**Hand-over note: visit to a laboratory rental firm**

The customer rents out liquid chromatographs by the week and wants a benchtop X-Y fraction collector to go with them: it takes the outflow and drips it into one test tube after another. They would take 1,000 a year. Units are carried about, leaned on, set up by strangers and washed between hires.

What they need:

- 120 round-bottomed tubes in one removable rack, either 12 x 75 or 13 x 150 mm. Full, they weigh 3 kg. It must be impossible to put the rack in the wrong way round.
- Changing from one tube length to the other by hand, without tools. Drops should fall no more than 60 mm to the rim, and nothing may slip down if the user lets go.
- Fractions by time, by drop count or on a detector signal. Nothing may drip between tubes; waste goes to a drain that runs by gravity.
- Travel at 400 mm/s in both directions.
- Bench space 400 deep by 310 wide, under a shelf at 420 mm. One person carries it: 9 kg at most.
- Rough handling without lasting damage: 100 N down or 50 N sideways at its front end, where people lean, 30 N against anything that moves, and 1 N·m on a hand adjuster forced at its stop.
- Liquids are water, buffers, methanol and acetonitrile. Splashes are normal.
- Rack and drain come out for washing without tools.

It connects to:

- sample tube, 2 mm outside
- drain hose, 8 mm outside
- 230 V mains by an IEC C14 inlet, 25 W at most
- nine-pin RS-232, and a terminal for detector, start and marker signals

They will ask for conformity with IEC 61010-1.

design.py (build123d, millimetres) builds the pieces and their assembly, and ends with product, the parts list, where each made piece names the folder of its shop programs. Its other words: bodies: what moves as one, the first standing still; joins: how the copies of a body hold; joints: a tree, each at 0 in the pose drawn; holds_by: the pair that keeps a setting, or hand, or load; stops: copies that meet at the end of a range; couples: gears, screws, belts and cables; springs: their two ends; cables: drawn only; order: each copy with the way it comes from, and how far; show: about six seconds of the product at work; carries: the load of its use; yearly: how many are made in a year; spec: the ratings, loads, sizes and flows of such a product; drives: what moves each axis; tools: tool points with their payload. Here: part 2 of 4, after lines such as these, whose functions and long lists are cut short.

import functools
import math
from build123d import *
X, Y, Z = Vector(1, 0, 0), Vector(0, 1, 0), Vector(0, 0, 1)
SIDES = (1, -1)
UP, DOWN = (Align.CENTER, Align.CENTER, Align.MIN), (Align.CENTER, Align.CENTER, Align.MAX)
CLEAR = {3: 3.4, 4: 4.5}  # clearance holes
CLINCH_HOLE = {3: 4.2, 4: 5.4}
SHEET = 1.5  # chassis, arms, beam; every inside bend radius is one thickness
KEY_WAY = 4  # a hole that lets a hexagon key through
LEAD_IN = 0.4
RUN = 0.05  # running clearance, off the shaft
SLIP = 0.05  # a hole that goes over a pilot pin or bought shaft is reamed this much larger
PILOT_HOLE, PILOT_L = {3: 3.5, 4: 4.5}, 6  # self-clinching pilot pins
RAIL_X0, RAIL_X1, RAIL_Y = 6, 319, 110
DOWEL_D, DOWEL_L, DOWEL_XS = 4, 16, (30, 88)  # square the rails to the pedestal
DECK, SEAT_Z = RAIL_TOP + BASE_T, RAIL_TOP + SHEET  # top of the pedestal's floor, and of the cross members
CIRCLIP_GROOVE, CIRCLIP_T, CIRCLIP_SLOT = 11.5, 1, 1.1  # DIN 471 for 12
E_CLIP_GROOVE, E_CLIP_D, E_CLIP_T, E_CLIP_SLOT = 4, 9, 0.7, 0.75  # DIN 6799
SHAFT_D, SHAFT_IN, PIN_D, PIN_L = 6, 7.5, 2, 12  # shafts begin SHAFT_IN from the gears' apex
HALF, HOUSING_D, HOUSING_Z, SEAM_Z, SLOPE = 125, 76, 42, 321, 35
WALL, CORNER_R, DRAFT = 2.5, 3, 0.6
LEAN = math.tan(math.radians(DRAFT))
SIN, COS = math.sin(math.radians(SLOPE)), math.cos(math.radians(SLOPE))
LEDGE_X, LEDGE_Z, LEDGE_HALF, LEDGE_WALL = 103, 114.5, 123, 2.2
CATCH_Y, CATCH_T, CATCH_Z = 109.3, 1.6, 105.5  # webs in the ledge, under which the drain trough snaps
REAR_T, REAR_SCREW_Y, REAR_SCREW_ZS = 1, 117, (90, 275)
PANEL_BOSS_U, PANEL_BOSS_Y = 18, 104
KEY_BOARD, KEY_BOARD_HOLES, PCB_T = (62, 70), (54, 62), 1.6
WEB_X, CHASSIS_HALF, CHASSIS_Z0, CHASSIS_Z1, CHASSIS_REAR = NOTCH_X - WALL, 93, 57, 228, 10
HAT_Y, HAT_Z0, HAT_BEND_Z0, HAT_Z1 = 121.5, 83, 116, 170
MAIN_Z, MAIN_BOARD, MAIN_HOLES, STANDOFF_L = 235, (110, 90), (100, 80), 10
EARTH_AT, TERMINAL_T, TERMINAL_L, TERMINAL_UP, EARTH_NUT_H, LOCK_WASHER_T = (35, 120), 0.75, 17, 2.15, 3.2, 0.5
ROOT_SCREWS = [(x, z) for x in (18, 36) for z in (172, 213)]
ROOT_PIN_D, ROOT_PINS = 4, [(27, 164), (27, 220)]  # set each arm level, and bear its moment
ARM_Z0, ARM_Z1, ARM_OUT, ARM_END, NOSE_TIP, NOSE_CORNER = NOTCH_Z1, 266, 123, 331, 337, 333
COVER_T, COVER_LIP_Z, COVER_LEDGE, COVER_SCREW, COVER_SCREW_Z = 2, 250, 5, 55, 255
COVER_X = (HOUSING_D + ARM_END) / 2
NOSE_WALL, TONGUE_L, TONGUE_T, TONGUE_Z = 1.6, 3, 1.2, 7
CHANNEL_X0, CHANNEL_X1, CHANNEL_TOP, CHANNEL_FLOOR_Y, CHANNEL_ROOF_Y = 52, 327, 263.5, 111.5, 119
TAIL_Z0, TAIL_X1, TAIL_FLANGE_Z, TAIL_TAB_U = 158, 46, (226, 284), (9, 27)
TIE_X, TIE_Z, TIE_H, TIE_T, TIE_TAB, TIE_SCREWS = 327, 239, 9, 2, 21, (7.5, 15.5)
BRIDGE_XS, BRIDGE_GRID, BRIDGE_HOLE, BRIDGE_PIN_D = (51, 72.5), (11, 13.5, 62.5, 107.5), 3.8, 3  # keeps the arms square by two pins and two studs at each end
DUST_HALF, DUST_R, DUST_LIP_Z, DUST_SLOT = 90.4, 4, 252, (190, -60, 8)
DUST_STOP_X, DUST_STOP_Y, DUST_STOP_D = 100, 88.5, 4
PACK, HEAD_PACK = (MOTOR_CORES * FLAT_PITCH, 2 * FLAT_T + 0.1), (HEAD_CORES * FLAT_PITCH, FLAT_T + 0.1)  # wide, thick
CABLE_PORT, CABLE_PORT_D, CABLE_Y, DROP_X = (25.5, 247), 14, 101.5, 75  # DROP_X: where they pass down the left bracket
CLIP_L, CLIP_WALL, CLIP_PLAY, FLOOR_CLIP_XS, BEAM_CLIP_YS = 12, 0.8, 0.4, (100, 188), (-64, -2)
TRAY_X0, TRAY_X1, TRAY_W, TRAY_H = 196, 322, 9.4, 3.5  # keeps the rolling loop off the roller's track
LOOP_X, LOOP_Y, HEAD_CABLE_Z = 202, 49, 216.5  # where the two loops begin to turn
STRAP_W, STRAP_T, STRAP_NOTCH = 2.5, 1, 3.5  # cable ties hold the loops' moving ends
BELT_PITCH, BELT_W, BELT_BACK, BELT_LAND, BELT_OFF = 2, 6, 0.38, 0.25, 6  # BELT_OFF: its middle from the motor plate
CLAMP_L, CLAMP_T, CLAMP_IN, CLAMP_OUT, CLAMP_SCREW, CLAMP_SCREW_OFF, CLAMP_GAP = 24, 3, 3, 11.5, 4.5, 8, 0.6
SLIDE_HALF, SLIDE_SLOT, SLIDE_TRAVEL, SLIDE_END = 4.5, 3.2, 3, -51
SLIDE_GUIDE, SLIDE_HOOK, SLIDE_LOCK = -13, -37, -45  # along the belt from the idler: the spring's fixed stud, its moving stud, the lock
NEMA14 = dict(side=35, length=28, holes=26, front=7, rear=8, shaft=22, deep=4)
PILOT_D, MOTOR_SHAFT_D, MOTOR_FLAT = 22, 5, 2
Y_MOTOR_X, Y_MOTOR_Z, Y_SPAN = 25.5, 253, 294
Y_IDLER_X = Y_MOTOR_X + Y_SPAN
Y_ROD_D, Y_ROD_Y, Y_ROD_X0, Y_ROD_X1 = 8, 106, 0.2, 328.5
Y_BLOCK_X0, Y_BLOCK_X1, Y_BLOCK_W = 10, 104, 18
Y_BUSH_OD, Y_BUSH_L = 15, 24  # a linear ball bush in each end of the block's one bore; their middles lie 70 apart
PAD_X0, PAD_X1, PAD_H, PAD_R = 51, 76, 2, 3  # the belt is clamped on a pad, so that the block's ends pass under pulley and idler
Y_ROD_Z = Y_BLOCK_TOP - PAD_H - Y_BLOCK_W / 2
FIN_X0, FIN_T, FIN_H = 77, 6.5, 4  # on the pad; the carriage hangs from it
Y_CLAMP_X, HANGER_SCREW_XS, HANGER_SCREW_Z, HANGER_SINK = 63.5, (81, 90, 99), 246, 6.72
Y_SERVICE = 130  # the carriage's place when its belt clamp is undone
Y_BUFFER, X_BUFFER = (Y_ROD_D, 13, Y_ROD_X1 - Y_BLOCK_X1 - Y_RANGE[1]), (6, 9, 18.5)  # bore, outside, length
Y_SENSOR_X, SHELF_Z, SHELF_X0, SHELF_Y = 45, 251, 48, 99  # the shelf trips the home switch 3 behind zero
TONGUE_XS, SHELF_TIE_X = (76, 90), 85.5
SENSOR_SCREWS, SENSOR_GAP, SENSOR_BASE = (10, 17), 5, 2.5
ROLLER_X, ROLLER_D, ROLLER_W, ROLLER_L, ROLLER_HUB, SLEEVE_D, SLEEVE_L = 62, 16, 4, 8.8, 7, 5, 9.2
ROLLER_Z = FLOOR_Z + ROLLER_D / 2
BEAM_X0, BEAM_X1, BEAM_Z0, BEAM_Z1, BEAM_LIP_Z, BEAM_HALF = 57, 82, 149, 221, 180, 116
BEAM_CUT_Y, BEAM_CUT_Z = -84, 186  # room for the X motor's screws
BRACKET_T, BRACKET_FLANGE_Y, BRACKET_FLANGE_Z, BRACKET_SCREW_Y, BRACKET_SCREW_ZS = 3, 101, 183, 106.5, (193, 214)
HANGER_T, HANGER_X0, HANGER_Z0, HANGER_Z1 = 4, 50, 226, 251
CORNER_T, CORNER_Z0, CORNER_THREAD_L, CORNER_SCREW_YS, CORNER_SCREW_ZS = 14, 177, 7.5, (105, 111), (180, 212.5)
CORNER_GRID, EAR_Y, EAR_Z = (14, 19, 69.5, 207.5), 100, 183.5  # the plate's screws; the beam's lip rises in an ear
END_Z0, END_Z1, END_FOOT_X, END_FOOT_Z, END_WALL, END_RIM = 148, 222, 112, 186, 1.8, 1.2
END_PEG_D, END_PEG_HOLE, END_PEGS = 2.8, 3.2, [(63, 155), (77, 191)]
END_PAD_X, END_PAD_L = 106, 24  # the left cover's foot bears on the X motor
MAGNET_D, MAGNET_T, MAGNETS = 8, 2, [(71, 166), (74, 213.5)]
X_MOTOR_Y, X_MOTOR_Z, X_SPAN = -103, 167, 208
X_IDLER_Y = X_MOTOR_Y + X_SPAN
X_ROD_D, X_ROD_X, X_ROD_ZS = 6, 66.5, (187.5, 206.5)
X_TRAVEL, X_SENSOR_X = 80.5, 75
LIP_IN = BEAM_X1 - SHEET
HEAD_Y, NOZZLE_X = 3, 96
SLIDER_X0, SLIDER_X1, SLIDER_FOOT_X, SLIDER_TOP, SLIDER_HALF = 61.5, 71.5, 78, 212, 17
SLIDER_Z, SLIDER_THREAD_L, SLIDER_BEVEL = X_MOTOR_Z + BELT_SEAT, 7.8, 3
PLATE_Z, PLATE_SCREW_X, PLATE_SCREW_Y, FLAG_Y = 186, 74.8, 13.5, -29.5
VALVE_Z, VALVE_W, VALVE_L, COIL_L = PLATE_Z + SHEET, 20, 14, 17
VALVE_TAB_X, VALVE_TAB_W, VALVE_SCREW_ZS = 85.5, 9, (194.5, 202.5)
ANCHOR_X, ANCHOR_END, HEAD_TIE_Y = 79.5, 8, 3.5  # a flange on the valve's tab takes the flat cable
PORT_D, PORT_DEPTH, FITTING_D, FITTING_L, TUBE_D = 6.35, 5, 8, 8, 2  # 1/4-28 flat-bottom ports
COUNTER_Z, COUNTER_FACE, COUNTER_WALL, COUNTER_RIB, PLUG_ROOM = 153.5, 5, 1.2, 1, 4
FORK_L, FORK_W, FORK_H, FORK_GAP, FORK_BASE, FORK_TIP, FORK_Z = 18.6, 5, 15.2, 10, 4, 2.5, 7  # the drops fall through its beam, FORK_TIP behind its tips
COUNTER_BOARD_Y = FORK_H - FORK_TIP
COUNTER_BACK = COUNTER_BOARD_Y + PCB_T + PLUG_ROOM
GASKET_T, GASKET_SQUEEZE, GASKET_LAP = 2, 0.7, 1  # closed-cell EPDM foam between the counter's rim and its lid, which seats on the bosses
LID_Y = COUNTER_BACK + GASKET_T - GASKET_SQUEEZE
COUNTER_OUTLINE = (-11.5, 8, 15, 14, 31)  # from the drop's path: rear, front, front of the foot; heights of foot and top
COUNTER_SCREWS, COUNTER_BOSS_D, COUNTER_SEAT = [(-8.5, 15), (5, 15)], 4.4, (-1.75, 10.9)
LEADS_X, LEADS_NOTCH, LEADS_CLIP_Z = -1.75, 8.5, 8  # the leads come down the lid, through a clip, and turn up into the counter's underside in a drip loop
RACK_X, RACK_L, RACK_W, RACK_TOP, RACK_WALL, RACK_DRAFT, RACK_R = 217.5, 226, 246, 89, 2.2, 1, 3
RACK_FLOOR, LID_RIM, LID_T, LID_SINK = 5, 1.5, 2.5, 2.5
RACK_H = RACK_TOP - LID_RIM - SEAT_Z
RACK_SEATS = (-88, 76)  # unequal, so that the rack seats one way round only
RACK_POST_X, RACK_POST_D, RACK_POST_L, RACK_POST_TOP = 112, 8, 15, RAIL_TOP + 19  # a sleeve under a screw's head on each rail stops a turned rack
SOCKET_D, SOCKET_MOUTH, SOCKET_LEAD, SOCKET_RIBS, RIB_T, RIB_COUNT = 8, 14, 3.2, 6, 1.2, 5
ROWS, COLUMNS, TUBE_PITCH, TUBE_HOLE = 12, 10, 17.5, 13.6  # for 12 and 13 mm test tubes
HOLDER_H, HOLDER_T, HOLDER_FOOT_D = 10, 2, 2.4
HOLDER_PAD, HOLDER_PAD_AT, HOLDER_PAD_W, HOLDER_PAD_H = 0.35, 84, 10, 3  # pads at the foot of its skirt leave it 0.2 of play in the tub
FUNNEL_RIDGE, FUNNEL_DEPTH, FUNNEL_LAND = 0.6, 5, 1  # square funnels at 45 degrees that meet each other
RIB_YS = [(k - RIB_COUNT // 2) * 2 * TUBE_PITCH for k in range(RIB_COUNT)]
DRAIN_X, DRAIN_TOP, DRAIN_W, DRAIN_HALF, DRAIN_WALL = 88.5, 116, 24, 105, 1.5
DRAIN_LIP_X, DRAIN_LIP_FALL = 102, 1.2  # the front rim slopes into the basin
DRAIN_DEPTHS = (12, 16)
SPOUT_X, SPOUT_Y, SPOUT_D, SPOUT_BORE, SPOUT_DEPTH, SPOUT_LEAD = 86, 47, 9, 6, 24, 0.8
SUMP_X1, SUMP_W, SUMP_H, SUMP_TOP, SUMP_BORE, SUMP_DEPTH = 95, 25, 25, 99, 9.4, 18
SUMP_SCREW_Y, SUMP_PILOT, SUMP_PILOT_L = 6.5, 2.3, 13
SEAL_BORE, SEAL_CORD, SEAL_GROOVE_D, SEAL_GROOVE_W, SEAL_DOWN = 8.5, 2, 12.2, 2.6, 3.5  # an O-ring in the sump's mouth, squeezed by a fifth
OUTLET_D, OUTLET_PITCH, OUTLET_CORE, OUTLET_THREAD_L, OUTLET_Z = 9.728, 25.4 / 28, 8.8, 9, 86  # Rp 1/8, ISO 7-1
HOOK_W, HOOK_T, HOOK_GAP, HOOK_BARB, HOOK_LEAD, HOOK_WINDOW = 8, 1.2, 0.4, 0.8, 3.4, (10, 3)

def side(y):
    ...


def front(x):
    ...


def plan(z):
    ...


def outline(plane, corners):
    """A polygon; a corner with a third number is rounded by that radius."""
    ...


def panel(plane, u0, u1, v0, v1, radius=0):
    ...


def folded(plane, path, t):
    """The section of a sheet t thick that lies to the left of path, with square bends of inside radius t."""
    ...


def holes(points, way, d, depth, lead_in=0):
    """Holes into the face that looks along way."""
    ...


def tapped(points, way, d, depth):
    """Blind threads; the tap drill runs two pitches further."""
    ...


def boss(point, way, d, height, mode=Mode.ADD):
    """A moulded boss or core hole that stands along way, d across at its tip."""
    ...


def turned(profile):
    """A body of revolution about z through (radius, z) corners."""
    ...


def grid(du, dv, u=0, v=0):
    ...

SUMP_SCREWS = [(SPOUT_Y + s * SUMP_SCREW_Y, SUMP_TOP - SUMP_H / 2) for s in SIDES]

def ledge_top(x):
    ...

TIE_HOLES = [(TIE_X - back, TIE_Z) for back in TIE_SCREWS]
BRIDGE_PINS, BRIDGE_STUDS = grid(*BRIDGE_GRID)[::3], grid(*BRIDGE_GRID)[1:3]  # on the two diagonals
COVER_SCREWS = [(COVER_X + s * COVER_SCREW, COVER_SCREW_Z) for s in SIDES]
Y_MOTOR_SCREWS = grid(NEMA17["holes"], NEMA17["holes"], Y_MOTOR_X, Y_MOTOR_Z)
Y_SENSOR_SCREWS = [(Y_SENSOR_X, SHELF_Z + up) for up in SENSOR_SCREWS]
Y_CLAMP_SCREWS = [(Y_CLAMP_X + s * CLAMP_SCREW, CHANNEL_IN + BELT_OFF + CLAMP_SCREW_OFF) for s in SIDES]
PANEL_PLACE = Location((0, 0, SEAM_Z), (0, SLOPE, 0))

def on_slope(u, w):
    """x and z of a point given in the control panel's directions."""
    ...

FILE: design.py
def arm_channel():
    """What both arm channels share, drawn for the right side: a channel on a tail plate."""
    t, y, (u0, u1), (z0, z1) = SHEET, CHASSIS_HALF, TAIL_TAB_U, TAIL_FLANGE_Z
    rear, low, high = REAR_T + 3 * t, ARM_Z0 + 3 * t, CHANNEL_TOP - 3 * t
    with BuildPart() as channel:
        extrude(folded(front(CHANNEL_X0), [(CHANNEL_ROOF_Y, CHANNEL_TOP), (y, CHANNEL_TOP), (y, ARM_Z0), (CHANNEL_FLOOR_Y, ARM_Z0)], t), CHANNEL_X1 - CHANNEL_X0, dir=X)
        extrude(outline(side(y), [(rear, TAIL_Z0, 3), (TAIL_X1, TAIL_Z0, 3), (TAIL_X1, low, 2), (CHANNEL_X0, low), (CHANNEL_X0, high), (CHANNEL_X0 - 3, high), (CHANNEL_X0 - 3, z1 - 6),
                                  on_slope(u1, -5 * t), on_slope(u0, -5 * t), (rear, z1 + 15)]), t, dir=Y)
        extrude(folded(plan(z0), [(REAR_T, HAT_Y), (REAR_T, y), (rear + 1, y)], t), z1 - z0, dir=Z)  # flange for the rear panel
        extrude(folded(Plane(PANEL_PLACE * front(u0).location), [(PANEL_BOSS_Y + 8, 0), (y, 0), (y, -5 * t)], t), u1 - u0, dir=(COS, 0, -SIN))  # tab for the control panel
        x, z = on_slope(PANEL_BOSS_U, 0)
        holes([(x, PANEL_BOSS_Y, z)], (SIN, 0, COS), CLEAR[3], t)
        holes([(REAR_T, REAR_SCREW_Y, REAR_SCREW_ZS[1])], -X, CLINCH_HOLE[3], t)
        holes([(x, y, z) for x, z in ROOT_SCREWS], -Y, CLEAR[4], t)
        holes([(x, y, z) for x, z in ROOT_PINS], -Y, ROOT_PIN_D + SLIP, t)
        holes([(x, y, z) for x, z in TIE_HOLES + COVER_SCREWS], -Y, CLINCH_HOLE[3], t)
        holes([(*p, CHANNEL_TOP) for p in BRIDGE_STUDS], Z, 3, t)
        holes([(*p, CHANNEL_TOP) for p in BRIDGE_PINS], Z, PILOT_HOLE[BRIDGE_PIN_D], t)
    return channel.part


def make_right_arm_channel():
    t, y = SHEET, CHASSIS_HALF
    with BuildPart() as channel:
        add(arm_channel())
        extrude(panel(side(y - 1), CHANNEL_X1 - 2 * t, CHANNEL_X1, ARM_Z0, ARM_Z0 + 3 * t), CHANNEL_FLOOR_Y, dir=Y, mode=Mode.SUBTRACT)  # bend relief
        extrude(panel(side(y), CHANNEL_X1 - t, CHANNEL_X1, Y_ROD_Z + 6, CHANNEL_TOP - 3 * t), t, dir=Y, mode=Mode.SUBTRACT)
        extrude(folded(plan(Y_ROD_Z - 6), [(CHANNEL_X1 - t, y), (Y_ROD_X1 + t, y), (Y_ROD_X1 + t, Y_ROD_Y + Y_BUFFER[1] / 2)], t), 12, dir=Z)  # tab for the rod
        holes([(Y_ROD_X1 + t, Y_ROD_Y, Y_ROD_Z)], X, CLEAR[4], t)
        holes([(REAR_T, Y_ROD_Y, Y_ROD_Z)], -X, Y_ROD_D + SLIP, t)
        holes([(Y_MOTOR_X, y, Y_MOTOR_Z)], -Y, PILOT_D + 0.2, t)
        holes([(x, y, z) for x, z in Y_MOTOR_SCREWS], -Y, CLEAR[3], t)
        holes([(Y_IDLER_X + along, y, Y_MOTOR_Z) for along in (SLIDE_GUIDE, SLIDE_LOCK)], -Y, 3, t)
        holes([(x + on, y, CHANNEL_TOP) for x, y in Y_CLAMP_SCREWS for on in (0, Y_SERVICE)], Z, KEY_WAY, t)  # the key reaches the belt clamp
    return channel.part


def make_left_arm_channel():
    with BuildPart() as channel:
        add(arm_channel())
        holes([(CABLE_PORT[0], CHASSIS_HALF, CABLE_PORT[1])], -Y, CABLE_PORT_D, SHEET)
        holes([(x, CHASSIS_HALF, z) for x, z in Y_SENSOR_SCREWS], -Y, CLEAR[3], SHEET)
        mirror(about=Plane.XZ, mode=Mode.REPLACE)
    return channel.part


def make_tie():
    y = CHASSIS_HALF
    with BuildPart() as tie:
        extrude(folded(plan(0), [(-TIE_TAB, -y), (0, -y), (0, y), (-TIE_TAB, y)], TIE_T), TIE_H / 2, both=True)
        for s in SIDES:
            holes([(-back, s * y, 0) for back in TIE_SCREWS], Y * s, CLEAR[3], TIE_T)
    return tie.part


def make_bridge():
    with BuildPart() as bridge:
        extrude(panel(plan(0), *BRIDGE_XS, -CHANNEL_ROOF_Y, CHANNEL_ROOF_Y, 2), SHEET, dir=Z)
        holes([(x, s * y, SHEET) for x, y in BRIDGE_STUDS for s in SIDES], Z, BRIDGE_HOLE, SHEET)
        holes([(x, s * y, SHEET) for x, y in BRIDGE_PINS for s in SIDES], Z, BRIDGE_PIN_D + SLIP, SHEET)
    return bridge.part


def make_cable_tray():
    a, t = TRAY_W / 2, CLIP_WALL
    with BuildPart() as tray:
        extrude(outline(front(TRAY_X0), [(-a, 0), (a, 0), (a, TRAY_H), (a - t, TRAY_H), (a - t, t), (t - a, t), (t - a, TRAY_H), (-a, TRAY_H)]), TRAY_X1 - TRAY_X0, dir=X)
    return tray.part


def cover_corners():
    """The arm cover's section, y and z."""
    t, lip = COVER_T, CHASSIS_HALF - COVER_T
    return [(ARM_OUT - t, ARM_Z0), (ARM_OUT, ARM_Z0, 1), (ARM_OUT, ARM_Z1, 1.5), (lip, ARM_Z1), (lip, ARM_Z1 - t), (lip - COVER_LEDGE, ARM_Z1 - t), (lip - COVER_LEDGE, ARM_Z1 - 2 * t),
            (lip, ARM_Z1 - 2 * t), (lip, COVER_LIP_Z), (CHASSIS_HALF, COVER_LIP_Z), (CHASSIS_HALF, ARM_Z1 - t), (ARM_OUT - t, ARM_Z1 - t)]


def make_arm_cover():
    with BuildPart() as cover:
        extrude(outline(front(0), cover_corners()), ARM_END - COVER_X, both=True)
        holes([(x - COVER_X, CHASSIS_HALF, z) for x, z in COVER_SCREWS], Y, CLEAR[3], COVER_T)
    return cover.part


NOSE_W, NOSE_H = ARM_OUT - CHASSIS_HALF + COVER_T, ARM_Z1 - ARM_Z0


def nose_crown(inset):
    """All that lies behind the nose's crowned face."""
    tip, corner, high = NOSE_TIP - ARM_END - inset, NOSE_CORNER - ARM_END - inset, NOSE_H / 2
    with BuildPart() as crown:
        with BuildSketch(side(0)):
            with BuildLine():
                ThreePointArc((corner, -high), (tip, 0), (corner, high))
                Polyline((corner, high), (-TONGUE_L, high), (-TONGUE_L, -high), (corner, -high))
            make_face()
        extrude(amount=NOSE_W, both=True)
    return crown.part


def nose_body(inset):
    with BuildPart() as nose:
        with BuildSketch(front(0)):
            RectangleRounded(NOSE_W - 2 * inset, NOSE_H - 2 * inset, max(1.5 - inset, 0.5))
        extrude(amount=NOSE_TIP - ARM_END + 1, taper=1)
        add(nose_crown(inset), mode=Mode.INTERSECT)
    return nose.part


def make_arm_nose():
    y, z, deep = NOSE_W / 2 - COVER_T - RUN, NOSE_H / 2 - COVER_T - RUN, NOSE_TIP - ARM_END + TONGUE_L
    with BuildPart() as room:
        extrude(panel(front(-TONGUE_L), TONGUE_T - y, y - TONGUE_T, 0, z - TONGUE_T), deep, dir=X, taper=1)
        extrude(panel(front(0), NOSE_WALL - NOSE_W / 2, NOSE_W / 2 - NOSE_WALL, NOSE_WALL - NOSE_H / 2, TONGUE_Z), deep, dir=X, taper=1)
        add(nose_crown(NOSE_WALL), mode=Mode.INTERSECT)
    with BuildPart() as nose:
        add(nose_body(0))
        extrude(panel(front(0), -y, y, TONGUE_Z, z), TONGUE_L, dir=-X)  # a tongue that is bonded into the cover
        add(room.part, mode=Mode.SUBTRACT)
    return nose.part


def make_dust_cover():
    t, x0, flat = COVER_T, HOUSING_D + 0.3, ARM_END - DUST_R - COVER_T
    x, y, wide = DUST_SLOT
    with BuildPart() as cover:
        extrude(outline(side(0), [(flat - t, ARM_Z1), (ARM_END, ARM_Z1, DUST_R + t), (ARM_END, DUST_LIP_Z), (ARM_END - t, DUST_LIP_Z), (ARM_END - t, ARM_Z1 - t, DUST_R), (flat - t, ARM_Z1 - t)]),
                DUST_HALF - COVER_LEDGE, both=True)
        extrude(panel(plan(ARM_Z1), x0, flat - t, -DUST_HALF, DUST_HALF, 2), t, dir=-Z)
        with BuildSketch(plan(ARM_Z1)):  # slot for the sample tubes
            with Locations((x, -DUST_HALF)):
                SlotCenterToCenter(2 * (DUST_HALF + y), wide, rotation=90)
            with Locations(*[(DUST_STOP_X, s * DUST_HALF) for s in SIDES]):  # notches round the stops keep the tubes from dragging it
                SlotCenterToCenter(2 * (DUST_HALF - DUST_STOP_Y), DUST_STOP_D + 1.5, rotation=90)
        extrude(amount=-t, mode=Mode.SUBTRACT)
    return cover.part


# Y axis and the parts that both belt drives share

def guide_rod(d, length, threads):
    """A ground rod along z with a thread (size, depth) in its top end, or in both."""
    with BuildPart() as rod:
        Cylinder(d / 2, length, align=UP)
        chamfer(rod.edges().filter_by(GeomType.CIRCLE), LEAD_IN)
        for (z, way), (size, depth) in zip(((length, Z), (0, -Z)), threads):
            tapped([(0, 0, z)], way, size, depth)
    return rod.part


Y_ROD_THREADS, X_ROD_THREADS = [(4, 8)], [(3, 7), (3, 7)]


def make_y_rod():
    """Hardened shaft, h6, as the ball bushes need."""
    return guide_rod(Y_ROD_D, Y_ROD_X1 - Y_ROD_X0, Y_ROD_THREADS)


def make_x_rod():
    return guide_rod(X_ROD_D - RUN, BEAM_HALF + HANGER_IN, X_ROD_THREADS)


def make_y_block():
    """y and z from the rod's axis."""
    a, fin = Y_BLOCK_W / 2, Y_BLOCK_W / 2 - FIN_T
    with BuildPart() as block:
        extrude(panel(front(Y_BLOCK_X0), -a, a, -a, a), Y_BLOCK_X1 - Y_BLOCK_X0, dir=X)
        extrude(outline(plan(a), [(PAD_X0, -a), (PAD_X1, -a), (PAD_X1, fin, PAD_R), (Y_BLOCK_X1, fin), (Y_BLOCK_X1, a), (PAD_X0, a)]), PAD_H, dir=Z)
        extrude(panel(plan(a + PAD_H), FIN_X0, Y_BLOCK_X1, fin, a), FIN_H, dir=Z)
        for x, way in ((Y_BLOCK_X0, -X), (Y_BLOCK_X1, X)):
            holes([(x, 0, 0)], way, Y_BUSH_OD, (Y_BLOCK_X1 - Y_BLOCK_X0) / 2, LEAD_IN)
        holes([(x, y - Y_ROD_Y, a + PAD_H) for x, y in Y_CLAMP_SCREWS], Z, 3, a)
        holes([(x, a, HANGER_SCREW_Z - Y_ROD_Z) for x in HANGER_SCREW_XS], Y, 3, FIN_T)
    return block.part


def buffer(bore, outside, length):
    with BuildPart() as tube:
        Cylinder(outside / 2, length, align=UP)
        Hole(bore / 2)
    return tube.part


def make_y_buffer():
    return buffer(*Y_BUFFER)


def make_x_buffer():
    return buffer(*X_BUFFER)


def make_belt_clamp():
    half = CLAMP_L / 2
    teeth = [(k + 0.5) * BELT_PITCH - half for k in range(CLAMP_L // BELT_PITCH)]  # six teeth of each belt end
    comb = [(u + du, z) for u in teeth for du, z in ((-0.72, CLAMP_GAP), (-0.4, 1.4), (0.4, 1.4), (0.72, CLAMP_GAP))]
    with BuildPart() as clamp:
        extrude(panel(plan(0), -half, half, -CLAMP_IN, CLAMP_OUT, 0.5), CLAMP_T, taper=DRAFT)
        extrude(outline(side(0), [(-half, 0), (-half, CLAMP_GAP), *comb, (half, CLAMP_GAP), (half, 0)]), BELT_W / 2 + 0.3, both=True, mode=Mode.SUBTRACT)
        holes([(s * CLAMP_SCREW, CLAMP_SCREW_OFF, CLAMP_T) for s in SIDES], Z, CLEAR[3], CLAMP_T)
    return clamp.part


def make_idler_slide():
    """x along the belt from the idler, y away from the plate that it is locked to."""
    with BuildPart() as slide:
        with BuildSketch(side(0)):
            with Locations(((SLIDE_END + SLIDE_HALF) / 2, 0)):
                RectangleRounded(SLIDE_HALF - SLIDE_END, 2 * SLIDE_HALF, 2)
            with Locations((SLIDE_GUIDE, 0), (SLIDE_LOCK, 0)):
                SlotCenterToCenter(SLIDE_TRAVEL, SLIDE_SLOT, mode=Mode.SUBTRACT)
        extrude(amount=SHEET, dir=Y)
        holes([(0, 0, 0), (SLIDE_HOOK, 0, 0)], -Y, 3, SHEET)
    return slide.part


def make_roller():
    r, hub, bore = ROLLER_D / 2, ROLLER_HUB / 2, SLEEVE_D / 2
    return turned([(bore, 0), (hub, 0), (hub, ROLLER_L - ROLLER_W), (r, ROLLER_L - ROLLER_W), (r, ROLLER_L - LEAD_IN), (r - LEAD_IN, ROLLER_L), (bore, ROLLER_L)])


SLEEVE_BORE, SLEEVE_HEAD = 3.2, 1.8


def make_roller_sleeve():
    r, head, bore = SLEEVE_D / 2 - RUN, ROLLER_HUB / 2, SLEEVE_BORE / 2
    return turned([(bore, 0), (r - 0.2, 0), (r, 0.2), (r, SLEEVE_L), (head, SLEEVE_L), (head, SLEEVE_L + SLEEVE_HEAD), (bore, SLEEVE_L + SLEEVE_HEAD)])


# Carriage

X_MOTOR_SCREWS = grid(NEMA14["holes"], NEMA14["holes"], X_MOTOR_Y, X_MOTOR_Z)
X_SENSOR_Z = PLATE_Z + SHEET / 2
X_SENSOR_SCREWS = [(X_SENSOR_X, X_SENSOR_Z + up) for up in SENSOR_SCREWS]
BRACKET_SCREWS = [(-BRACKET_SCREW_Y, z) for z in BRACKET_SCREW_ZS]
BRACKET_OUT = BEAM_HALF + BRACKET_T
HANGER_IN = BRACKET_OUT - HANGER_T  # the beam, the X rods and the Y block all meet this face
CORNER_IN = HANGER_IN - CORNER_T
WEB_SCREWS = [(y, z) for z in CORNER_SCREW_ZS for y in CORNER_SCREW_YS]
EAR_SCREWS, CORNER_SCREWS = WEB_SCREWS[:2], grid(*CORNER_GRID)
RIGHT_BUFFER = (10, CORNER_IN - X_TRAVEL - SLIDER_HALF)  # across, high


def make_carriage_beam():
    t, a = SHEET, NEMA14["side"] / 2
    with BuildPart() as beam:
        extrude(folded(side(BEAM_CUT_Y), [(BEAM_X0, BEAM_Z1), (BEAM_X0, BEAM_Z0), (BEAM_X1, BEAM_Z0), (BEAM_X1, BEAM_LIP_Z)], t), HANGER_IN - BEAM_CUT_Y, dir=Y)
        extrude(outline(front(BEAM_X1), [(EAR_Y, BEAM_LIP_Z), (HANGER_IN, BEAM_LIP_Z), (HANGER_IN, EAR_Z), (EAR_Y, EAR_Z, 2)]), t, dir=-X)
        extrude(panel(front(BEAM_X0), -BEAM_HALF, BEAM_CUT_Y, BEAM_CUT_Z, BEAM_Z1), t, dir=X)
        extrude(panel(front(BEAM_X1), X_MOTOR_Y - a, X_MOTOR_Y + a, X_MOTOR_Z - a, X_MOTOR_Z + a, 2), t, dir=-X)  # motor plate
        extrude(panel(front(BEAM_X1), X_MOTOR_Y, BEAM_CUT_Y, BEAM_Z0 + 3 * t, BEAM_LIP_Z), t, dir=-X)
        holes([(BEAM_X1, X_MOTOR_Y, X_MOTOR_Z)], X, PILOT_D + 0.2, t)
        holes([(BEAM_X1, *p) for p in X_MOTOR_SCREWS], X, CLEAR[3], t)
        holes([(BEAM_X1, X_IDLER_Y + along, X_MOTOR_Z) for along in (SLIDE_GUIDE, SLIDE_LOCK)], X, 3, t)
        with BuildSketch(front(BEAM_X0)), Locations((BEAM_HALF, X_MOTOR_Z)):  # the idler's stud passes here as its slide goes on
            SlotCenterToCenter(2 * (BEAM_HALF - X_IDLER_Y), KEY_WAY)
        extrude(amount=t, mode=Mode.SUBTRACT)
        holes([(BEAM_X0, *p) for p in BRACKET_SCREWS + WEB_SCREWS], -X, CLEAR[3], t)
        holes([(BEAM_X1, *p) for p in EAR_SCREWS], X, CLEAR[3], t)
        holes([(BEAM_X0, X_IDLER_Y + SLIDE_LOCK, X_MOTOR_Z)], -X, KEY_WAY, t)  # the key reaches the idler's lock and the belt clamp
        holes([(x, HEAD_Y + y, BEAM_Z0) for x, y in X_CLAMP_SCREWS], -Z, KEY_WAY, t)
    return beam.part


def hanger_plate():
    """As wide as the end cover where it shows, and twice that along the Y block."""
    with BuildPart() as plate:
        extrude(outline(side(HANGER_IN), [(BEAM_X0, END_Z0, 2), (BEAM_X1, END_Z0, 2), (BEAM_X1, HANGER_Z0, 4), (Y_BLOCK_X1, HANGER_Z0, 2), (Y_BLOCK_X1, HANGER_Z1, 2), (FIN_X0, HANGER_Z1),
                                          (HANGER_X0, Y_ROD_Z + HANGER_T, 2), (HANGER_X0, HANGER_Z0, 2), (BEAM_X0, HANGER_Z0, 4)]), HANGER_T, dir=Y)
        holes([(X_ROD_X, BRACKET_OUT, z) for z in X_ROD_ZS], Y, CLEAR[3], HANGER_T)
        holes([(x, BRACKET_OUT, z) for x, z in END_PEGS], Y, END_PEG_HOLE, HANGER_T)
    return plate.part


HANGER_SCREWS = [(x, HANGER_SCREW_Z) for x in HANGER_SCREW_XS]


def make_right_end_bracket():
    with BuildPart() as bracket:
        add(hanger_plate())
        holes([(x, BRACKET_OUT, z) for x, z in HANGER_SCREWS + CORNER_SCREWS], Y, CLEAR[3], HANGER_T, (HANGER_SINK - CLEAR[3]) / 2)
    return bracket.part


def make_corner_block():
    """Fills the beam's right end from web to lip; the X rods pass through it and locate it."""
    rear = BEAM_X0 + SHEET
    with BuildPart() as block:
        extrude(panel(plan(CORNER_Z0), rear, LIP_IN, CORNER_IN, HANGER_IN), BEAM_Z1 - CORNER_Z0, dir=Z)
        holes([(X_ROD_X, HANGER_IN, z) for z in X_ROD_ZS], Y, X_ROD_D, CORNER_T, LEAD_IN)
        tapped([(rear, *p) for p in WEB_SCREWS], -X, 3, CORNER_THREAD_L)
        tapped([(LIP_IN, *p) for p in EAR_SCREWS], X, 3, CORNER_THREAD_L)
        tapped([(x, HANGER_IN, z) for x, z in CORNER_SCREWS], Y, 3, CORNER_THREAD_L)
    return block.part


def notched(start, end, at, middle, waist):
    """The corners of a tongue with a waist for a cable tie: it runs from start to end, along the first coordinate."""
    half, a, b = waist / 2 + STRAP_T, at - STRAP_NOTCH / 2, at + STRAP_NOTCH / 2
    edge = [(start, half), (a, half), (a, waist / 2), (b, waist / 2), (b, half), (end, half)]
    return [(u, middle + s * v) for s in SIDES for u, v in edge[::-s]]


BRACKET_X0, NECK_Z = BEAM_X0 + SHEET + 2 * BRACKET_T, ARM_Z0 + 2


def make_left_end_bracket():
    """A plate with a flange on the beam, drawn for the right side and mirrored. Under the flange it reaches as far to the rear as the end cover, whose rim bears on it."""
    t, top, short = BRACKET_T, SHELF_Z + BRACKET_T / 2, LIP_IN - 3
    rear, step = BEAM_X0 + SHEET, BRACKET_FLANGE_Z - 2 * BRACKET_T
    with BuildPart() as bracket:
        extrude(outline(side(BEAM_HALF), [(BRACKET_X0, step, 1), (BEAM_X0, step, 2), (BEAM_X0, END_Z0, 2), (short, END_Z0, 2), (short, BEAM_CUT_Z), (BEAM_X1, BEAM_CUT_Z), (BEAM_X1, top - 3 * t),
                                          (SHELF_X0, top - 3 * t), (SHELF_X0, NECK_Z, 2), (BRACKET_X0, NECK_Z, 1)]), t, dir=Y)
        extrude(folded(plan(BRACKET_FLANGE_Z), [(rear + 4 * t, BRACKET_OUT), (rear, BRACKET_OUT), (rear, BRACKET_FLANGE_Y)], t), BEAM_Z1 - BRACKET_FLANGE_Z, dir=Z)
        holes([(rear, BRACKET_SCREW_Y, z) for z in BRACKET_SCREW_ZS], -X, 3, t)
        holes([(X_ROD_X, BRACKET_OUT, z) for z in X_ROD_ZS], Y, 3.1, t)
        holes([(x, BRACKET_OUT, z) for x, z in END_PEGS], Y, END_PEG_HOLE, t)
        extrude(folded(front(SHELF_X0), [(BRACKET_OUT, top - 3 * t), (BRACKET_OUT, top), (SHELF_Y, top)], t), BEAM_X1 - SHELF_X0, dir=X)  # cable shelf and home flag
        extrude(outline(plan(top), notched(*TONGUE_XS, SHELF_TIE_X, CABLE_Y, PACK[0])), t, dir=-Z)
        holes([(x, BRACKET_OUT, z) for x, z in [(ROLLER_X, ROLLER_Z), *X_SENSOR_SCREWS]], Y, 3, t)
        mirror(about=Plane.XZ, mode=Mode.REPLACE)
    return bracket.part


def end_corners(foot, inset=0):
    x0, x1, z0, z1, r = BEAM_X0 + inset, BEAM_X1 - inset, END_Z0 + inset, END_Z1 - inset, 2 - inset
    step = [(END_FOOT_X - inset, z0, r), (END_FOOT_X - inset, END_FOOT_Z - inset, r), (x1, END_FOOT_Z - inset, 0.5 + inset)] if foot else [(x1, z0, r)]
    return [(x0, z0, r), *step, (x1, z1, r), (x0, z1, r)]


def end_cover(s):
    """A shallow tray over the end bracket's screws; on the left (s = -1) its foot hides the X motor."""
    depth = ARM_OUT - END_WALL - BRACKET_OUT
    with BuildPart() as cover:
        extrude(outline(side(s * BRACKET_OUT), end_corners(s < 0)), ARM_OUT - BRACKET_OUT, dir=Y * s)
        draft(cover.faces().filter_by(lambda f: abs(f.normal_at().Y) < 0.1), Plane((0, s * BRACKET_OUT, 0), z_dir=Y * s), DRAFT)
        chamfer(cover.faces().sort_by(Axis.Y)[-1 if s > 0 else 0].edges(), LEAD_IN)
        extrude(outline(side(s * BRACKET_OUT), end_corners(s < 0, END_RIM)), depth, dir=Y * s, mode=Mode.SUBTRACT)
        for x, z in END_PEGS:  # pegs locate it, and magnets hold it
            boss((x, s * (BRACKET_OUT + depth), z), -Y * s, END_PEG_D, depth + BRACKET_T - 0.5)
        for x, z in MAGNETS:
            boss((x, s * (BRACKET_OUT + depth), z), -Y * s, MAGNET_D + 2, depth - MAGNET_T / 2)
            holes([(x, s * BRACKET_OUT, z)], -Y * s, MAGNET_D + 0.2, MAGNET_T)
        if s < 0:
            pad = panel(side(X_MOTOR_Y - NEMA14["side"] / 2), END_PAD_X - END_RIM / 2, END_PAD_X + END_RIM / 2, X_MOTOR_Z - END_PAD_L / 2, X_MOTOR_Z + END_PAD_L / 2)
            extrude(pad, END_WALL, dir=-Y)
    return cover.part


def make_left_end_cover():
    return end_cover(-1)


def make_right_end_cover():
    return end_cover(1)


# Dropper: y from the nozzle

X_CLAMP_SCREWS = [(LIP_IN - BELT_OFF - CLAMP_SCREW_OFF, s * CLAMP_SCREW) for s in SIDES]
PLATE_SCREWS = [(PLATE_SCREW_X, s * PLATE_SCREW_Y) for s in SIDES]
SLIDER_BORES = (X_ROD_D, X_ROD_D + 0.2)  # the lower rod guides, the upper one keeps it from turning


def slider_corners():
    return [(SLIDER_X0, SLIDER_Z), (SLIDER_FOOT_X, SLIDER_Z), (SLIDER_FOOT_X, PLATE_Z), (SLIDER_X1, PLATE_Z), (SLIDER_X1, SLIDER_TOP), (SLIDER_X0, SLIDER_TOP)]


def make_slider():
    with BuildPart() as slider:
        extrude(outline(side(0), slider_corners()), SLIDER_HALF, both=True)
        chamfer(slider.edges().filter_by(Axis.X).group_by(Axis.Z)[0], SLIDER_BEVEL)  # clears the idler's flanges
        for z, d in zip(X_ROD_ZS, SLIDER_BORES):
            for s in SIDES:
                holes([(X_ROD_X, s * SLIDER_HALF, z)], Y * s, d, SLIDER_HALF, LEAD_IN)
        tapped([(*p, SLIDER_Z) for p in X_CLAMP_SCREWS], -Z, 3, SLIDER_THREAD_L)
        tapped([(*p, PLATE_Z) for p in PLATE_SCREWS], Z, 3, SLIDER_THREAD_L)
    return slider.part


def counter_corners(inset=0):
    rear, tall, foot, step, top = COUNTER_OUTLINE
    r = max(2 - inset, 0.5)
    return [(rear + inset, inset, r), (foot - inset, inset, r), (foot - inset, step - inset, r), (tall - inset, step - inset, 0.5 + max(inset, 0)), (tall - inset, top - inset, r), (rear + inset, top - inset, r)]


def make_nozzle_plate():
    t, rear, ear, wide = SHEET, SLIDER_X1 + 0.3, SLIDER_FOOT_X + 1, VALVE_W / 2 - 2 * SHEET
    flag0, flag1, x0, x1 = X_SENSOR_X - 2.5, X_SENSOR_X + 2.5, NOZZLE_X + COUNTER_OUTLINE[0], NOZZLE_X + COUNTER_OUTLINE[1]
    tab, high = -VALVE_W / 2 - t, HEAD_PACK[0] + 2 * STRAP_T
    with BuildPart() as plate:
        extrude(outline(plan(PLATE_Z), [(rear, SLIDER_HALF), (rear, -SLIDER_HALF), (flag0, -SLIDER_HALF - 1), (flag0, FLAG_Y), (flag1, FLAG_Y), (flag1, -SLIDER_HALF - 1), (ear, -SLIDER_HALF),
                                        (ear, -wide), (x1, -wide, 2), (x1, wide), (ear, wide), (ear, SLIDER_HALF)]), t, dir=Z)
        extrude(folded(front(VALVE_TAB_X - VALVE_TAB_W / 2), [(tab, HEAD_CABLE_Z + high / 2), (tab, PLATE_Z), (0, PLATE_Z)], t), VALVE_TAB_W, dir=X)
        extrude(folded(plan(HEAD_CABLE_Z - high / 2), [(ANCHOR_X - t, -wide), (ANCHOR_X - t, tab), (VALVE_TAB_X, tab)], t), high, dir=Z)
        extrude(outline(front(ANCHOR_X), notched(-wide, ANCHOR_END, HEAD_TIE_Y, HEAD_CABLE_Z, HEAD_PACK[0])), t, dir=-X)
        extrude(folded(front(x0), [(LID_Y + t, PLATE_Z - 8), (LID_Y + t, VALVE_Z), (0, VALVE_Z)], t), x1 - x0, dir=X)  # a roof between the valve and the drop counter
        extrude(outline(side(LID_Y), [(NOZZLE_X + x, COUNTER_Z + z) for x, z, _ in counter_corners()]), t, dir=Y)  # the counter's lid
        holes([(NOZZLE_X, 0, VALVE_Z)], Z, FITTING_D + 1, t)
        holes([(*p, VALVE_Z) for p in PLATE_SCREWS], Z, 3.1, t)
        holes([(VALVE_TAB_X, -VALVE_W / 2, z) for z in VALVE_SCREW_ZS], Y, CLEAR[3], t)
        holes([(NOZZLE_X + x, LID_Y, COUNTER_Z + z) for x, z in COUNTER_SCREWS], -Y, 2.5, t)
    return plate.part


def counter_body(inset):
    with BuildPart() as body:
        extrude(outline(side(COUNTER_BACK), counter_corners(inset)), COUNTER_BACK - COUNTER_FACE - inset, dir=-Y)
        draft(body.faces().filter_by(lambda f: abs(f.normal_at().Y) < 0.1), Plane((0, COUNTER_BACK, 0), z_dir=-Y), DRAFT)
    return body.part


def cheeks(inset):
    """The two cheeks of the notch, which hold the fork's emitter and receiver; inset by one rib, their hollows."""
    more, start = COUNTER_RIB + 0.25 - inset, COUNTER_FACE + COUNTER_WALL
    with BuildPart() as pair:
        for s in SIDES:
            section = panel(side(start), s * (FORK_GAP / 2 - more), s * (FORK_L / 2 + more), FORK_Z - FORK_W / 2 - more, FORK_Z + FORK_W / 2 + more)
            extrude(section, start + FORK_TIP + more, dir=-Y, taper=DRAFT)
    return pair.part

def make_drop_counter():
    """Black polycarbonate that passes infrared: it keeps daylight off the receiver, and its only opening is the leads' notch in its underside, which also drains it."""
    wall, floor, (rear, _, foot, _, top), (x, z), rib = COUNTER_WALL, COUNTER_FACE + COUNTER_WALL, COUNTER_OUTLINE, COUNTER_SEAT, COUNTER_RIB / 2 + 0.07
    x0, x1 = LEADS_X - LEADS_NOTCH / 2, LEADS_X + LEADS_NOTCH / 2
    with BuildPart() as box:
        add([counter_body(0), cheeks(0)])
        add([counter_body(wall), cheeks(COUNTER_RIB)], mode=Mode.SUBTRACT)
        for seat in ((rear + wall / 2, foot - wall / 2, z - rib, z + rib), (x - rib, x + rib, z, top - wall / 2)):  # the board is bonded on these ribs
            extrude(panel(side(floor), *seat), COUNTER_BOARD_Y - floor, dir=Y, taper=DRAFT)
        for x, z in COUNTER_SCREWS:
            boss((x, floor, z), Y, COUNTER_BOSS_D, LID_Y - floor)
            boss((x, LID_Y, z), -Y, 1.6, COUNTER_BACK - floor, Mode.SUBTRACT)
        notch = [(x0, COUNTER_BACK), (x0 + 0.3, COUNTER_BACK - PLUG_ROOM), (x1 - 0.3, COUNTER_BACK - PLUG_ROOM), (x1, COUNTER_BACK)]
        extrude(outline(plan(wall + 0.2), notch), wall + 1, dir=-Z, mode=Mode.SUBTRACT)
    return box.part


def make_counter_gasket():
    """Covers the whole back, so that it also keeps the board off the steel lid; drawn at its free thickness."""
    with BuildPart() as gasket:
        extrude(outline(side(LID_Y), [(x, min(z, COUNTER_OUTLINE[-1]), r) for x, z, r in counter_corners(-GASKET_LAP)]), GASKET_T, dir=-Y)
        holes([(x, LID_Y, z) for x, z in COUNTER_SCREWS], Y, COUNTER_BOSS_D + 0.2, GASKET_T)
    return gasket.part


# Boards

def board(corners, screw_holes, d):
    with BuildPart() as pcb:
        extrude(outline(plan(0), corners), PCB_T, dir=Z)
        holes([(*p, PCB_T) for p in screw_holes], Z, d, PCB_T)
    return pcb.part


def board_corners(size):
    a, b = size[0] / 2, size[1] / 2
    return [(-a, -b), (a, -b), (a, b), (-a, b)]


def head_board_corners():
    """The counter's outline, notched round its two bosses."""
    (rear, low), (foot, _), (_, step), (tall, _), (_, top), _ = [c[:2] for c in counter_corners(COUNTER_WALL + 0.5)]
    (x0, z), (x1, _), room = *COUNTER_SCREWS, COUNTER_BOSS_D / 2 + 0.5
    return [(rear, low), (foot, low), (foot, step), (x1 - room, step), (x1 - room, z + room), (tall, z + room), (tall, top), (rear, top), (rear, z + room), (x0 + room, z + room), (x0 + room, step), (rear, step)]


def make_main_board():
    return board(board_corners(MAIN_BOARD), grid(*MAIN_HOLES), 3.2)


def make_key_board():
    return board(board_corners(KEY_BOARD), grid(*KEY_BOARD_HOLES), 2.4)


def make_head_board():
    with BuildPart() as pcb:
        extrude(outline(plan(0), head_board_corners()), PCB_T, dir=Z)
    return pcb.part


# Rack and drain

def rack_box(inset, z0, z1):
    """A length of the rack's tapered outline, inset from its outside; z from the tub's foot."""
    less = inset + (RACK_H - z1) * math.tan(math.radians(RACK_DRAFT))
    with BuildPart() as box:
        with BuildSketch(plan(z1)):
            RectangleRounded(RACK_L - 2 * less, RACK_W - 2 * less, max(RACK_R - inset, 0) + 1.5)
        extrude(amount=z0 - z1, taper=RACK_DRAFT)
    return box.part


def rack_socket():
    """A ring with sloping ribs, which lead a screw's head into their middle from 3.5 aside."""
    near, far = SOCKET_D / 2, SOCKET_MOUTH / 2
    with BuildPart() as funnel:
        revolve(outline(Plane.XZ, [(far, 0), (far + RIB_T, 0), (far + RIB_T + 0.1, RACK_FLOOR), (near, RACK_FLOOR), (near, SOCKET_LEAD)]), Axis.Z)
        with BuildSketch() as pockets:
            Circle(far)
            with PolarLocations(0, SOCKET_RIBS // 2, angular_range=180):
                Rectangle(SOCKET_MOUTH + 1, RIB_T, mode=Mode.SUBTRACT)
        extrude(pockets.sketch, RACK_FLOOR, taper=RACK_DRAFT, mode=Mode.SUBTRACT)
    return funnel.part


def rack_notches(wall=0):
    """Room for the base's posts in the tub's rear corners; with a wall, the steps that it makes inside. z from the tub's foot."""
    x, y, top = RACK_POST_X + RACK_POST_D / 2 + 2 - RACK_X, RAIL_Y - RACK_POST_D / 2 - 3.5, RACK_POST_TOP + 1 - SEAT_Z
    with BuildPart() as notches:
        for s in SIDES:
            extrude(panel(plan(0), -RACK_L / 2 - 1, x + wall, *sorted((s * (y - wall), s * (RACK_W / 2 + 1)))), top + wall, dir=Z, taper=RACK_DRAFT)
    return notches.part


def make_rack_tub():
    foot, sockets = RACK_WALL + RACK_H * math.tan(math.radians(RACK_DRAFT)), [(x, s * RAIL_Y) for x in RACK_SEATS for s in SIDES]
    with BuildPart() as room:
        add(rack_box(RACK_WALL, RACK_FLOOR + RACK_WALL, RACK_H))
        add(rack_notches(RACK_WALL), mode=Mode.SUBTRACT)
    with BuildPart() as tub:
        add(rack_box(0, 0, RACK_H))
        add(room.part, mode=Mode.SUBTRACT)
        with BuildSketch():
            RectangleRounded(RACK_L - 2 * foot, RACK_W - 2 * foot, 1.5)
        extrude(amount=RACK_FLOOR, taper=RACK_DRAFT, mode=Mode.SUBTRACT)
        for y in (*RIB_YS, RAIL_Y, -RAIL_Y):  # ribs carry the floor from one cross member to the other; the outer two slide on the screw heads until the sockets drop over them
            extrude(outline(front(0), [(y - RIB_T / 2, 0), (y + RIB_T / 2, 0), (y + RIB_T / 2 + 0.1, RACK_FLOOR), (y - RIB_T / 2 - 0.1, RACK_FLOOR)]), RACK_L / 2 - foot + 1, both=True)
        with Locations(*sockets):
            Cylinder((SOCKET_MOUTH + RIB_T) / 2, RACK_FLOOR, align=UP, mode=Mode.SUBTRACT)
        with Locations(*sockets):
            add(rack_socket())
        add(rack_notches(), mode=Mode.SUBTRACT)
    return tub.part


def make_rack_lid():
    inner = RACK_WALL + 0.3
    with BuildPart() as lid:
        with BuildSketch():
            RectangleRounded(RACK_L, RACK_W, RACK_R + 1.5)
        extrude(amount=LID_RIM, taper=RACK_DRAFT)
        with BuildSketch():
            RectangleRounded(RACK_L - 2 * inner, RACK_W - 2 * inner, RACK_R)
        extrude(amount=LID_RIM - LID_SINK - LID_T, taper=3)
        with BuildSketch(plan(LID_RIM)):
            RectangleRounded(RACK_L - 2 * (inner + RACK_WALL), RACK_W - 2 * (inner + RACK_WALL), 1.5)
        extrude(amount=-LID_SINK, taper=3, mode=Mode.SUBTRACT)
        with GridLocations(TUBE_PITCH, TUBE_PITCH, ROWS, COLUMNS):
            Cylinder(TUBE_HOLE / 2, 4 * LID_T + LID_SINK, mode=Mode.SUBTRACT)
    return lid.part


HOLDER_INSET = RACK_WALL + 1.6


def tube_funnel():
    """One square funnel, from the holder's top; it centres a round-bottomed tube wherever that lands."""
    mouth = TUBE_PITCH - FUNNEL_RIDGE
    with BuildPart() as funnel:
        with BuildSketch():
            Rectangle(mouth, mouth)
        extrude(amount=-FUNNEL_DEPTH, taper=45)
        extrude(funnel.faces().sort_by(Axis.Z)[0], FUNNEL_LAND, dir=-Z)
    return funnel.part


def make_tube_holder():
    under, low, half = HOLDER_H - HOLDER_T, HOLDER_H - FUNNEL_DEPTH - FUNNEL_LAND, TUBE_PITCH / 2
    with BuildPart() as cell:  # a funnel's outside
        extrude(panel(plan(under), -half, half, -half, half), low - under, taper=45)
    long, wide, a = RACK_L / 2 - HOLDER_INSET + HOLDER_PAD, RACK_W / 2 - HOLDER_INSET + HOLDER_PAD, HOLDER_PAD_W / 2
    with BuildPart() as holder:
        for u in (-HOLDER_PAD_AT, HOLDER_PAD_AT):  # bars across, of which the hollow leaves only the pads
            for bar in ((-long, long, u - a, u + a), (u - a, u + a, -wide, wide)):
                extrude(panel(plan(0), *bar), HOLDER_PAD_H, dir=Z, taper=RACK_DRAFT)
        for inset, height, mode in ((HOLDER_INSET, HOLDER_H, Mode.ADD), (HOLDER_INSET + HOLDER_T, under, Mode.SUBTRACT)):
            with BuildSketch():
                RectangleRounded(RACK_L - 2 * inset, RACK_W - 2 * inset, 7 - inset)
            extrude(amount=height, taper=RACK_DRAFT, mode=mode)
        with GridLocations(TUBE_PITCH, TUBE_PITCH, ROWS, COLUMNS):
            add(cell.part)
        with Locations((0, 0, HOLDER_H)), GridLocations(TUBE_PITCH, TUBE_PITCH, ROWS, COLUMNS):
            add(tube_funnel(), mode=Mode.SUBTRACT)
        with Locations(*[(x, y) for x in (-3 * TUBE_PITCH, 0, 3 * TUBE_PITCH) for y in RIB_YS]):  # feet that stand over the tub's ribs
            Cone(HOLDER_FOOT_D / 2, HOLDER_FOOT_D / 2 + under * LEAN, under, align=UP)
        with PolarLocations(0, 2):  # all four corners clear the tub's steps, so that it goes in either way round
            add(rack_notches(RACK_WALL + 1), mode=Mode.SUBTRACT)
    return holder.part


def drain_basin(inset):
    """The trough's basin, whose floor falls from both ends to the spout; z from its top."""
    a, b, (shallow, deep) = DRAIN_W / 2 - inset, DRAIN_HALF - inset, DRAIN_DEPTHS
    with BuildPart() as basin:
        extrude(panel(plan(0), -a, a, -b, b, 4 - inset), -deep, taper=3)
        extrude(outline(front(0), [(-b, 0), (-b, inset - shallow), (SPOUT_Y - SPOUT_D, inset - deep), (SPOUT_Y + SPOUT_D, inset - deep), (b, inset - shallow), (b, 0)]), a + 1, both=True, mode=Mode.INTERSECT)
    return basin.part


HOOK_Y, HOOK_TIP = CATCH_Y - HOOK_GAP, CATCH_Y + HOOK_BARB
HOOK_Z = CATCH_Z - HOOK_BARB - DRAIN_TOP  # the barb's tip; its back slopes at 45 degrees, so the trough pulls out for cleaning


def hook_window(s):
    """The window over a hook, down to the back of its barb."""
    long, wide = HOOK_WINDOW
    with BuildPart() as window:
        extrude(panel(plan(0), -long / 2, long / 2, s * HOOK_Y, s * (HOOK_Y + wide)), -HOOK_Z, dir=-Z, taper=1)
        split(bisect_by=Plane((0, s * HOOK_TIP, HOOK_Z), z_dir=(0, s, 1)))
    return window.part


SPOUT = (SPOUT_X - DRAIN_X, SPOUT_Y, 0)


def make_drain_trough():
    x0, x1, half, leg, end = HOUSING_D + 0.3, LEDGE_X, LEDGE_HALF - LEDGE_X * LEAN, HOOK_Y - HOOK_T, HOOK_Z - HOOK_LEAD
    with BuildPart() as trough:
        extrude(outline(side(0), [(x0 - DRAIN_X, 0), (x0 - DRAIN_X, ledge_top(x0) - DRAIN_TOP), (x1 - DRAIN_X, ledge_top(x1) - DRAIN_TOP), (x1 - DRAIN_X, 0)]), half, both=True)
        fillet(trough.edges().filter_by(Axis.Z).group_by(Axis.X)[-1], CORNER_R)
        add(drain_basin(0))
        with Locations(SPOUT):
            Cylinder(SPOUT_D / 2, SPOUT_DEPTH, align=DOWN)
        chamfer(trough.edges().group_by(Axis.Z)[0], SPOUT_LEAD)
        for s in SIDES:  # hooks that snap under the ledge's webs
            with BuildPart():
                extrude(outline(front(0), [(s * y, z) for y, z in ((leg, 0), (leg + 0.25, end), (leg + 0.75, end), (HOOK_TIP, HOOK_Z - 0.4), (HOOK_TIP, 0))]), HOOK_W / 2, both=True)
                extrude(panel(plan(0), -HOOK_W / 2, HOOK_W / 2, -half, half), -end, dir=-Z, taper=DRAFT, mode=Mode.INTERSECT)
            add(hook_window(s), mode=Mode.SUBTRACT)
        add(drain_basin(DRAIN_WALL), mode=Mode.SUBTRACT)
        inner = DRAIN_W / 2 - DRAIN_WALL - 0.3
        extrude(outline(side(0), [(inner, 0), (inner, -DRAIN_LIP_FALL), (DRAIN_LIP_X - DRAIN_X, 0)]), DRAIN_HALF - 5, both=True, mode=Mode.SUBTRACT)
        boss(SPOUT, -Z, SPOUT_BORE, SPOUT_DEPTH, Mode.SUBTRACT)
    return trough.part


def make_drain_sump():
    """From the middle of its mouth."""
    rear = WEB_X - SPOUT_X
    with BuildPart() as sump:
        extrude(panel(plan(0), rear, SUMP_X1 - SPOUT_X, -SUMP_W / 2, SUMP_W / 2), SUMP_H, dir=-Z)
        holes([(0, 0, 0)], Z, SUMP_BORE, SUMP_DEPTH, SPOUT_LEAD)
        with Locations((0, 0, -SEAL_DOWN)):
            Cylinder(SEAL_GROOVE_D / 2, SEAL_GROOVE_W, mode=Mode.SUBTRACT)
        for d, depth in ((OUTLET_D, OUTLET_THREAD_L), (OUTLET_CORE, SUMP_W / 2)):
            holes([(0, -SUMP_W / 2, OUTLET_Z - SUMP_TOP)], -Y, d, depth)
        holes([(rear, y - SPOUT_Y, z - SUMP_TOP) for y, z in SUMP_SCREWS], -X, SUMP_PILOT, SUMP_PILOT_L)
    return sump.part


# Bought parts

HEADS = {"ISO4762": {3: (5.5, 3, 2.5), 4: (7, 4, 3)}, "ISO7380": {3: (5.7, 1.65, 2), 4: (7.6, 2.2, 2.5)}, "TAPPING": {2.2: (4.2, 1.8, 1.3), 2.9: (5.5, 2.4, 1.8)}}  # across, high, key


@functools.cache
def make_screw(kind, d, length):
    across, high, key = HEADS[kind][d]
    r, tip = across / 2, 0.8 * d if kind == "TAPPING" else 0.12 * d
    crown = {"ISO4762": [(r, high - 0.4), (r - 0.4, high)], "ISO7380": [(r, 0.15 * high), (0.8 * r, 0.6 * high), (0.45 * r, high)], "TAPPING": [(r, 0.55 * high), (0.65 * r, high)]}[kind]
    with BuildPart() as screw:
        revolve(outline(Plane.XZ, [(0, -length), (max(d / 2 - tip, 0.2), -length), (d / 2, tip - length), (d / 2, 0), (r, 0), *crown, (0, high)]), Axis.Z)
        with BuildSketch(plan(high)):
            RegularPolygon(key / 2, 6, major_radius=False)
        extrude(amount=-0.6 * high, mode=Mode.SUBTRACT)
    return screw.part


def make_sunk_screw(d, length):
    with BuildPart() as screw:
        revolve(outline(Plane.XZ, [(0, -length), (d / 2 - 0.3, -length), (d / 2, 0.3 - length), (d / 2, (d - HANGER_SINK) / 2), (HANGER_SINK / 2, 0), (0, 0)]), Axis.Z)
        with BuildSketch():
            RegularPolygon(1, 6, major_radius=False)
        extrude(amount=-1.2, mode=Mode.SUBTRACT)
    return screw.part


def make_set_screw(d, length):
    with BuildPart() as screw:
        add(turned([(0, -length), (0.4 * d, -length), (d / 2, 0.1 * d - length), (d / 2, 0), (0, 0)]))
        with BuildSketch():
            RegularPolygon(d / 4, 6, major_radius=False)
        extrude(amount=-0.4 * length, mode=Mode.SUBTRACT)
    return screw.part


SLEEVE_NUT_D, SLEEVE_NUT_L, SLEEVE_NUT_THREAD = 5.5, 7, 4


def make_sleeve_nut():
    with BuildPart() as nut:
        Cylinder(SLEEVE_NUT_D / 2, SLEEVE_NUT_L, align=UP)
        holes([(0, 0, 0)], -Z, 3, SLEEVE_NUT_THREAD)
        with BuildSketch(plan(SLEEVE_NUT_L)):
            RegularPolygon(1.25, 6, major_radius=False)
        extrude(amount=-2.5, mode=Mode.SUBTRACT)
    return nut.part


def make_magnet():
    return turned([(0, 0), (MAGNET_D / 2, 0, 0.2), (MAGNET_D / 2, MAGNET_T, 0.2), (0, MAGNET_T)])


def make_nut(d, flats, high):
    with BuildPart() as nut:
        with BuildSketch():
            RegularPolygon(flats / 2, 6, major_radius=False)
            Circle(d / 2, mode=Mode.SUBTRACT)
        extrude(amount=high)
    return nut.part


def make_ring(bore, outside, length):
    return turned([(bore / 2, 0), (outside / 2, 0), (outside / 2, length), (bore / 2, length)])


def make_lock_washer():
    """Its twisted teeth are drawn flat."""
    with BuildPart() as washer:
        with BuildSketch():
            Circle(4)
            Circle(2.15, mode=Mode.SUBTRACT)
            with PolarLocations(4, 8):
                Rectangle(1.6, 1.2, mode=Mode.SUBTRACT)
        extrude(amount=LOCK_WASHER_T)
    return washer.part


def make_flanged_bush(bore, outside, length, flange, t):
    return turned([(bore / 2, t), (flange / 2, t), (flange / 2, 0), (outside / 2, 0), (outside / 2, t - length + 0.3), (outside / 2 - 0.3, t - length), (bore / 2, t - length)])


def make_clinch_nut(d, body, high):
    return turned([(d / 2, high), (body / 2, high), (body / 2, 0), (CLINCH_HOLE[d] / 2, 0), (CLINCH_HOLE[d] / 2, -0.9), (d / 2, -0.9)])


def make_stud(d, length):
    return turned([(0, 0), (d / 2, 0), (d / 2, length - 0.4), (d / 2 - 0.4, length), (0, length)])


def make_pilot_pin(d):
    """Its flush, ribbed head is drawn as a neck that bites into the sheet."""
    neck = PILOT_HOLE[d] / 2 + 0.04
    return turned([(0, 0), (neck, 0), (neck, SHEET), (d / 2, SHEET), (d / 2, PILOT_L - 1.5), (d / 2 - 0.5, PILOT_L), (0, PILOT_L)])


def make_dowel(length):
    with BuildPart() as dowel:
        Cylinder(DOWEL_D / 2, length, align=UP)
        chamfer(dowel.edges().filter_by(GeomType.CIRCLE), LEAD_IN)
    return dowel.part


def make_circlip():
    inner, wide, lug, gap = CIRCLIP_GROOVE / 2, 1.8, 3.3, 3.3
    with BuildPart() as clip:
        with BuildSketch():
            with Locations((0, 0.2 * wide)):
                Circle(inner + 0.8 * wide)
            Rectangle(gap + 2 * lug, inner + lug, align=(Align.CENTER, Align.MAX))
            Circle(inner + lug, mode=Mode.INTERSECT)
            Circle(inner, mode=Mode.SUBTRACT)
            Rectangle(gap, inner + 2 * lug, align=(Align.CENTER, Align.MAX), mode=Mode.SUBTRACT)
            with Locations(*[(s * (gap + lug) / 2, -inner - 0.8) for s in SIDES]):
                Circle(0.85, mode=Mode.SUBTRACT)
        extrude(amount=CIRCLIP_T)
    return clip.part


def make_e_clip():
    with BuildPart() as clip:
        add(make_ring(E_CLIP_GROOVE, E_CLIP_D, E_CLIP_T))
        extrude(panel(plan(0), 0, E_CLIP_D, -0.42 * E_CLIP_GROOVE, 0.42 * E_CLIP_GROOVE), E_CLIP_T, dir=Z, mode=Mode.SUBTRACT)
    return clip.part


def make_ball_bush():
    """Its balls are left undrawn."""
    r, bore, seal = Y_BUSH_OD / 2 - 0.01, Y_ROD_D / 2 + 0.02, 0.38 * Y_BUSH_OD
    half = [(bore, 0.45), (seal, 0.45), (seal, 0), (r - 0.3, 0), (r, 0.3)]
    return turned(half + [(radius, Y_BUSH_L - z) for radius, z in half[::-1]])


def make_foot(d, high):
    return turned([(0, 0), (d / 2, 0), (0.42 * d, -high), (0, -high)])


def make_spring_pin():
    with BuildPart() as pin:
        Cylinder(PIN_D / 2, PIN_L)
        Hole(PIN_D / 2 - 0.4)
        with Locations((0, -PIN_D / 2, 0)):
            Box(0.24, PIN_D, PIN_L, mode=Mode.SUBTRACT)
    return pin.part
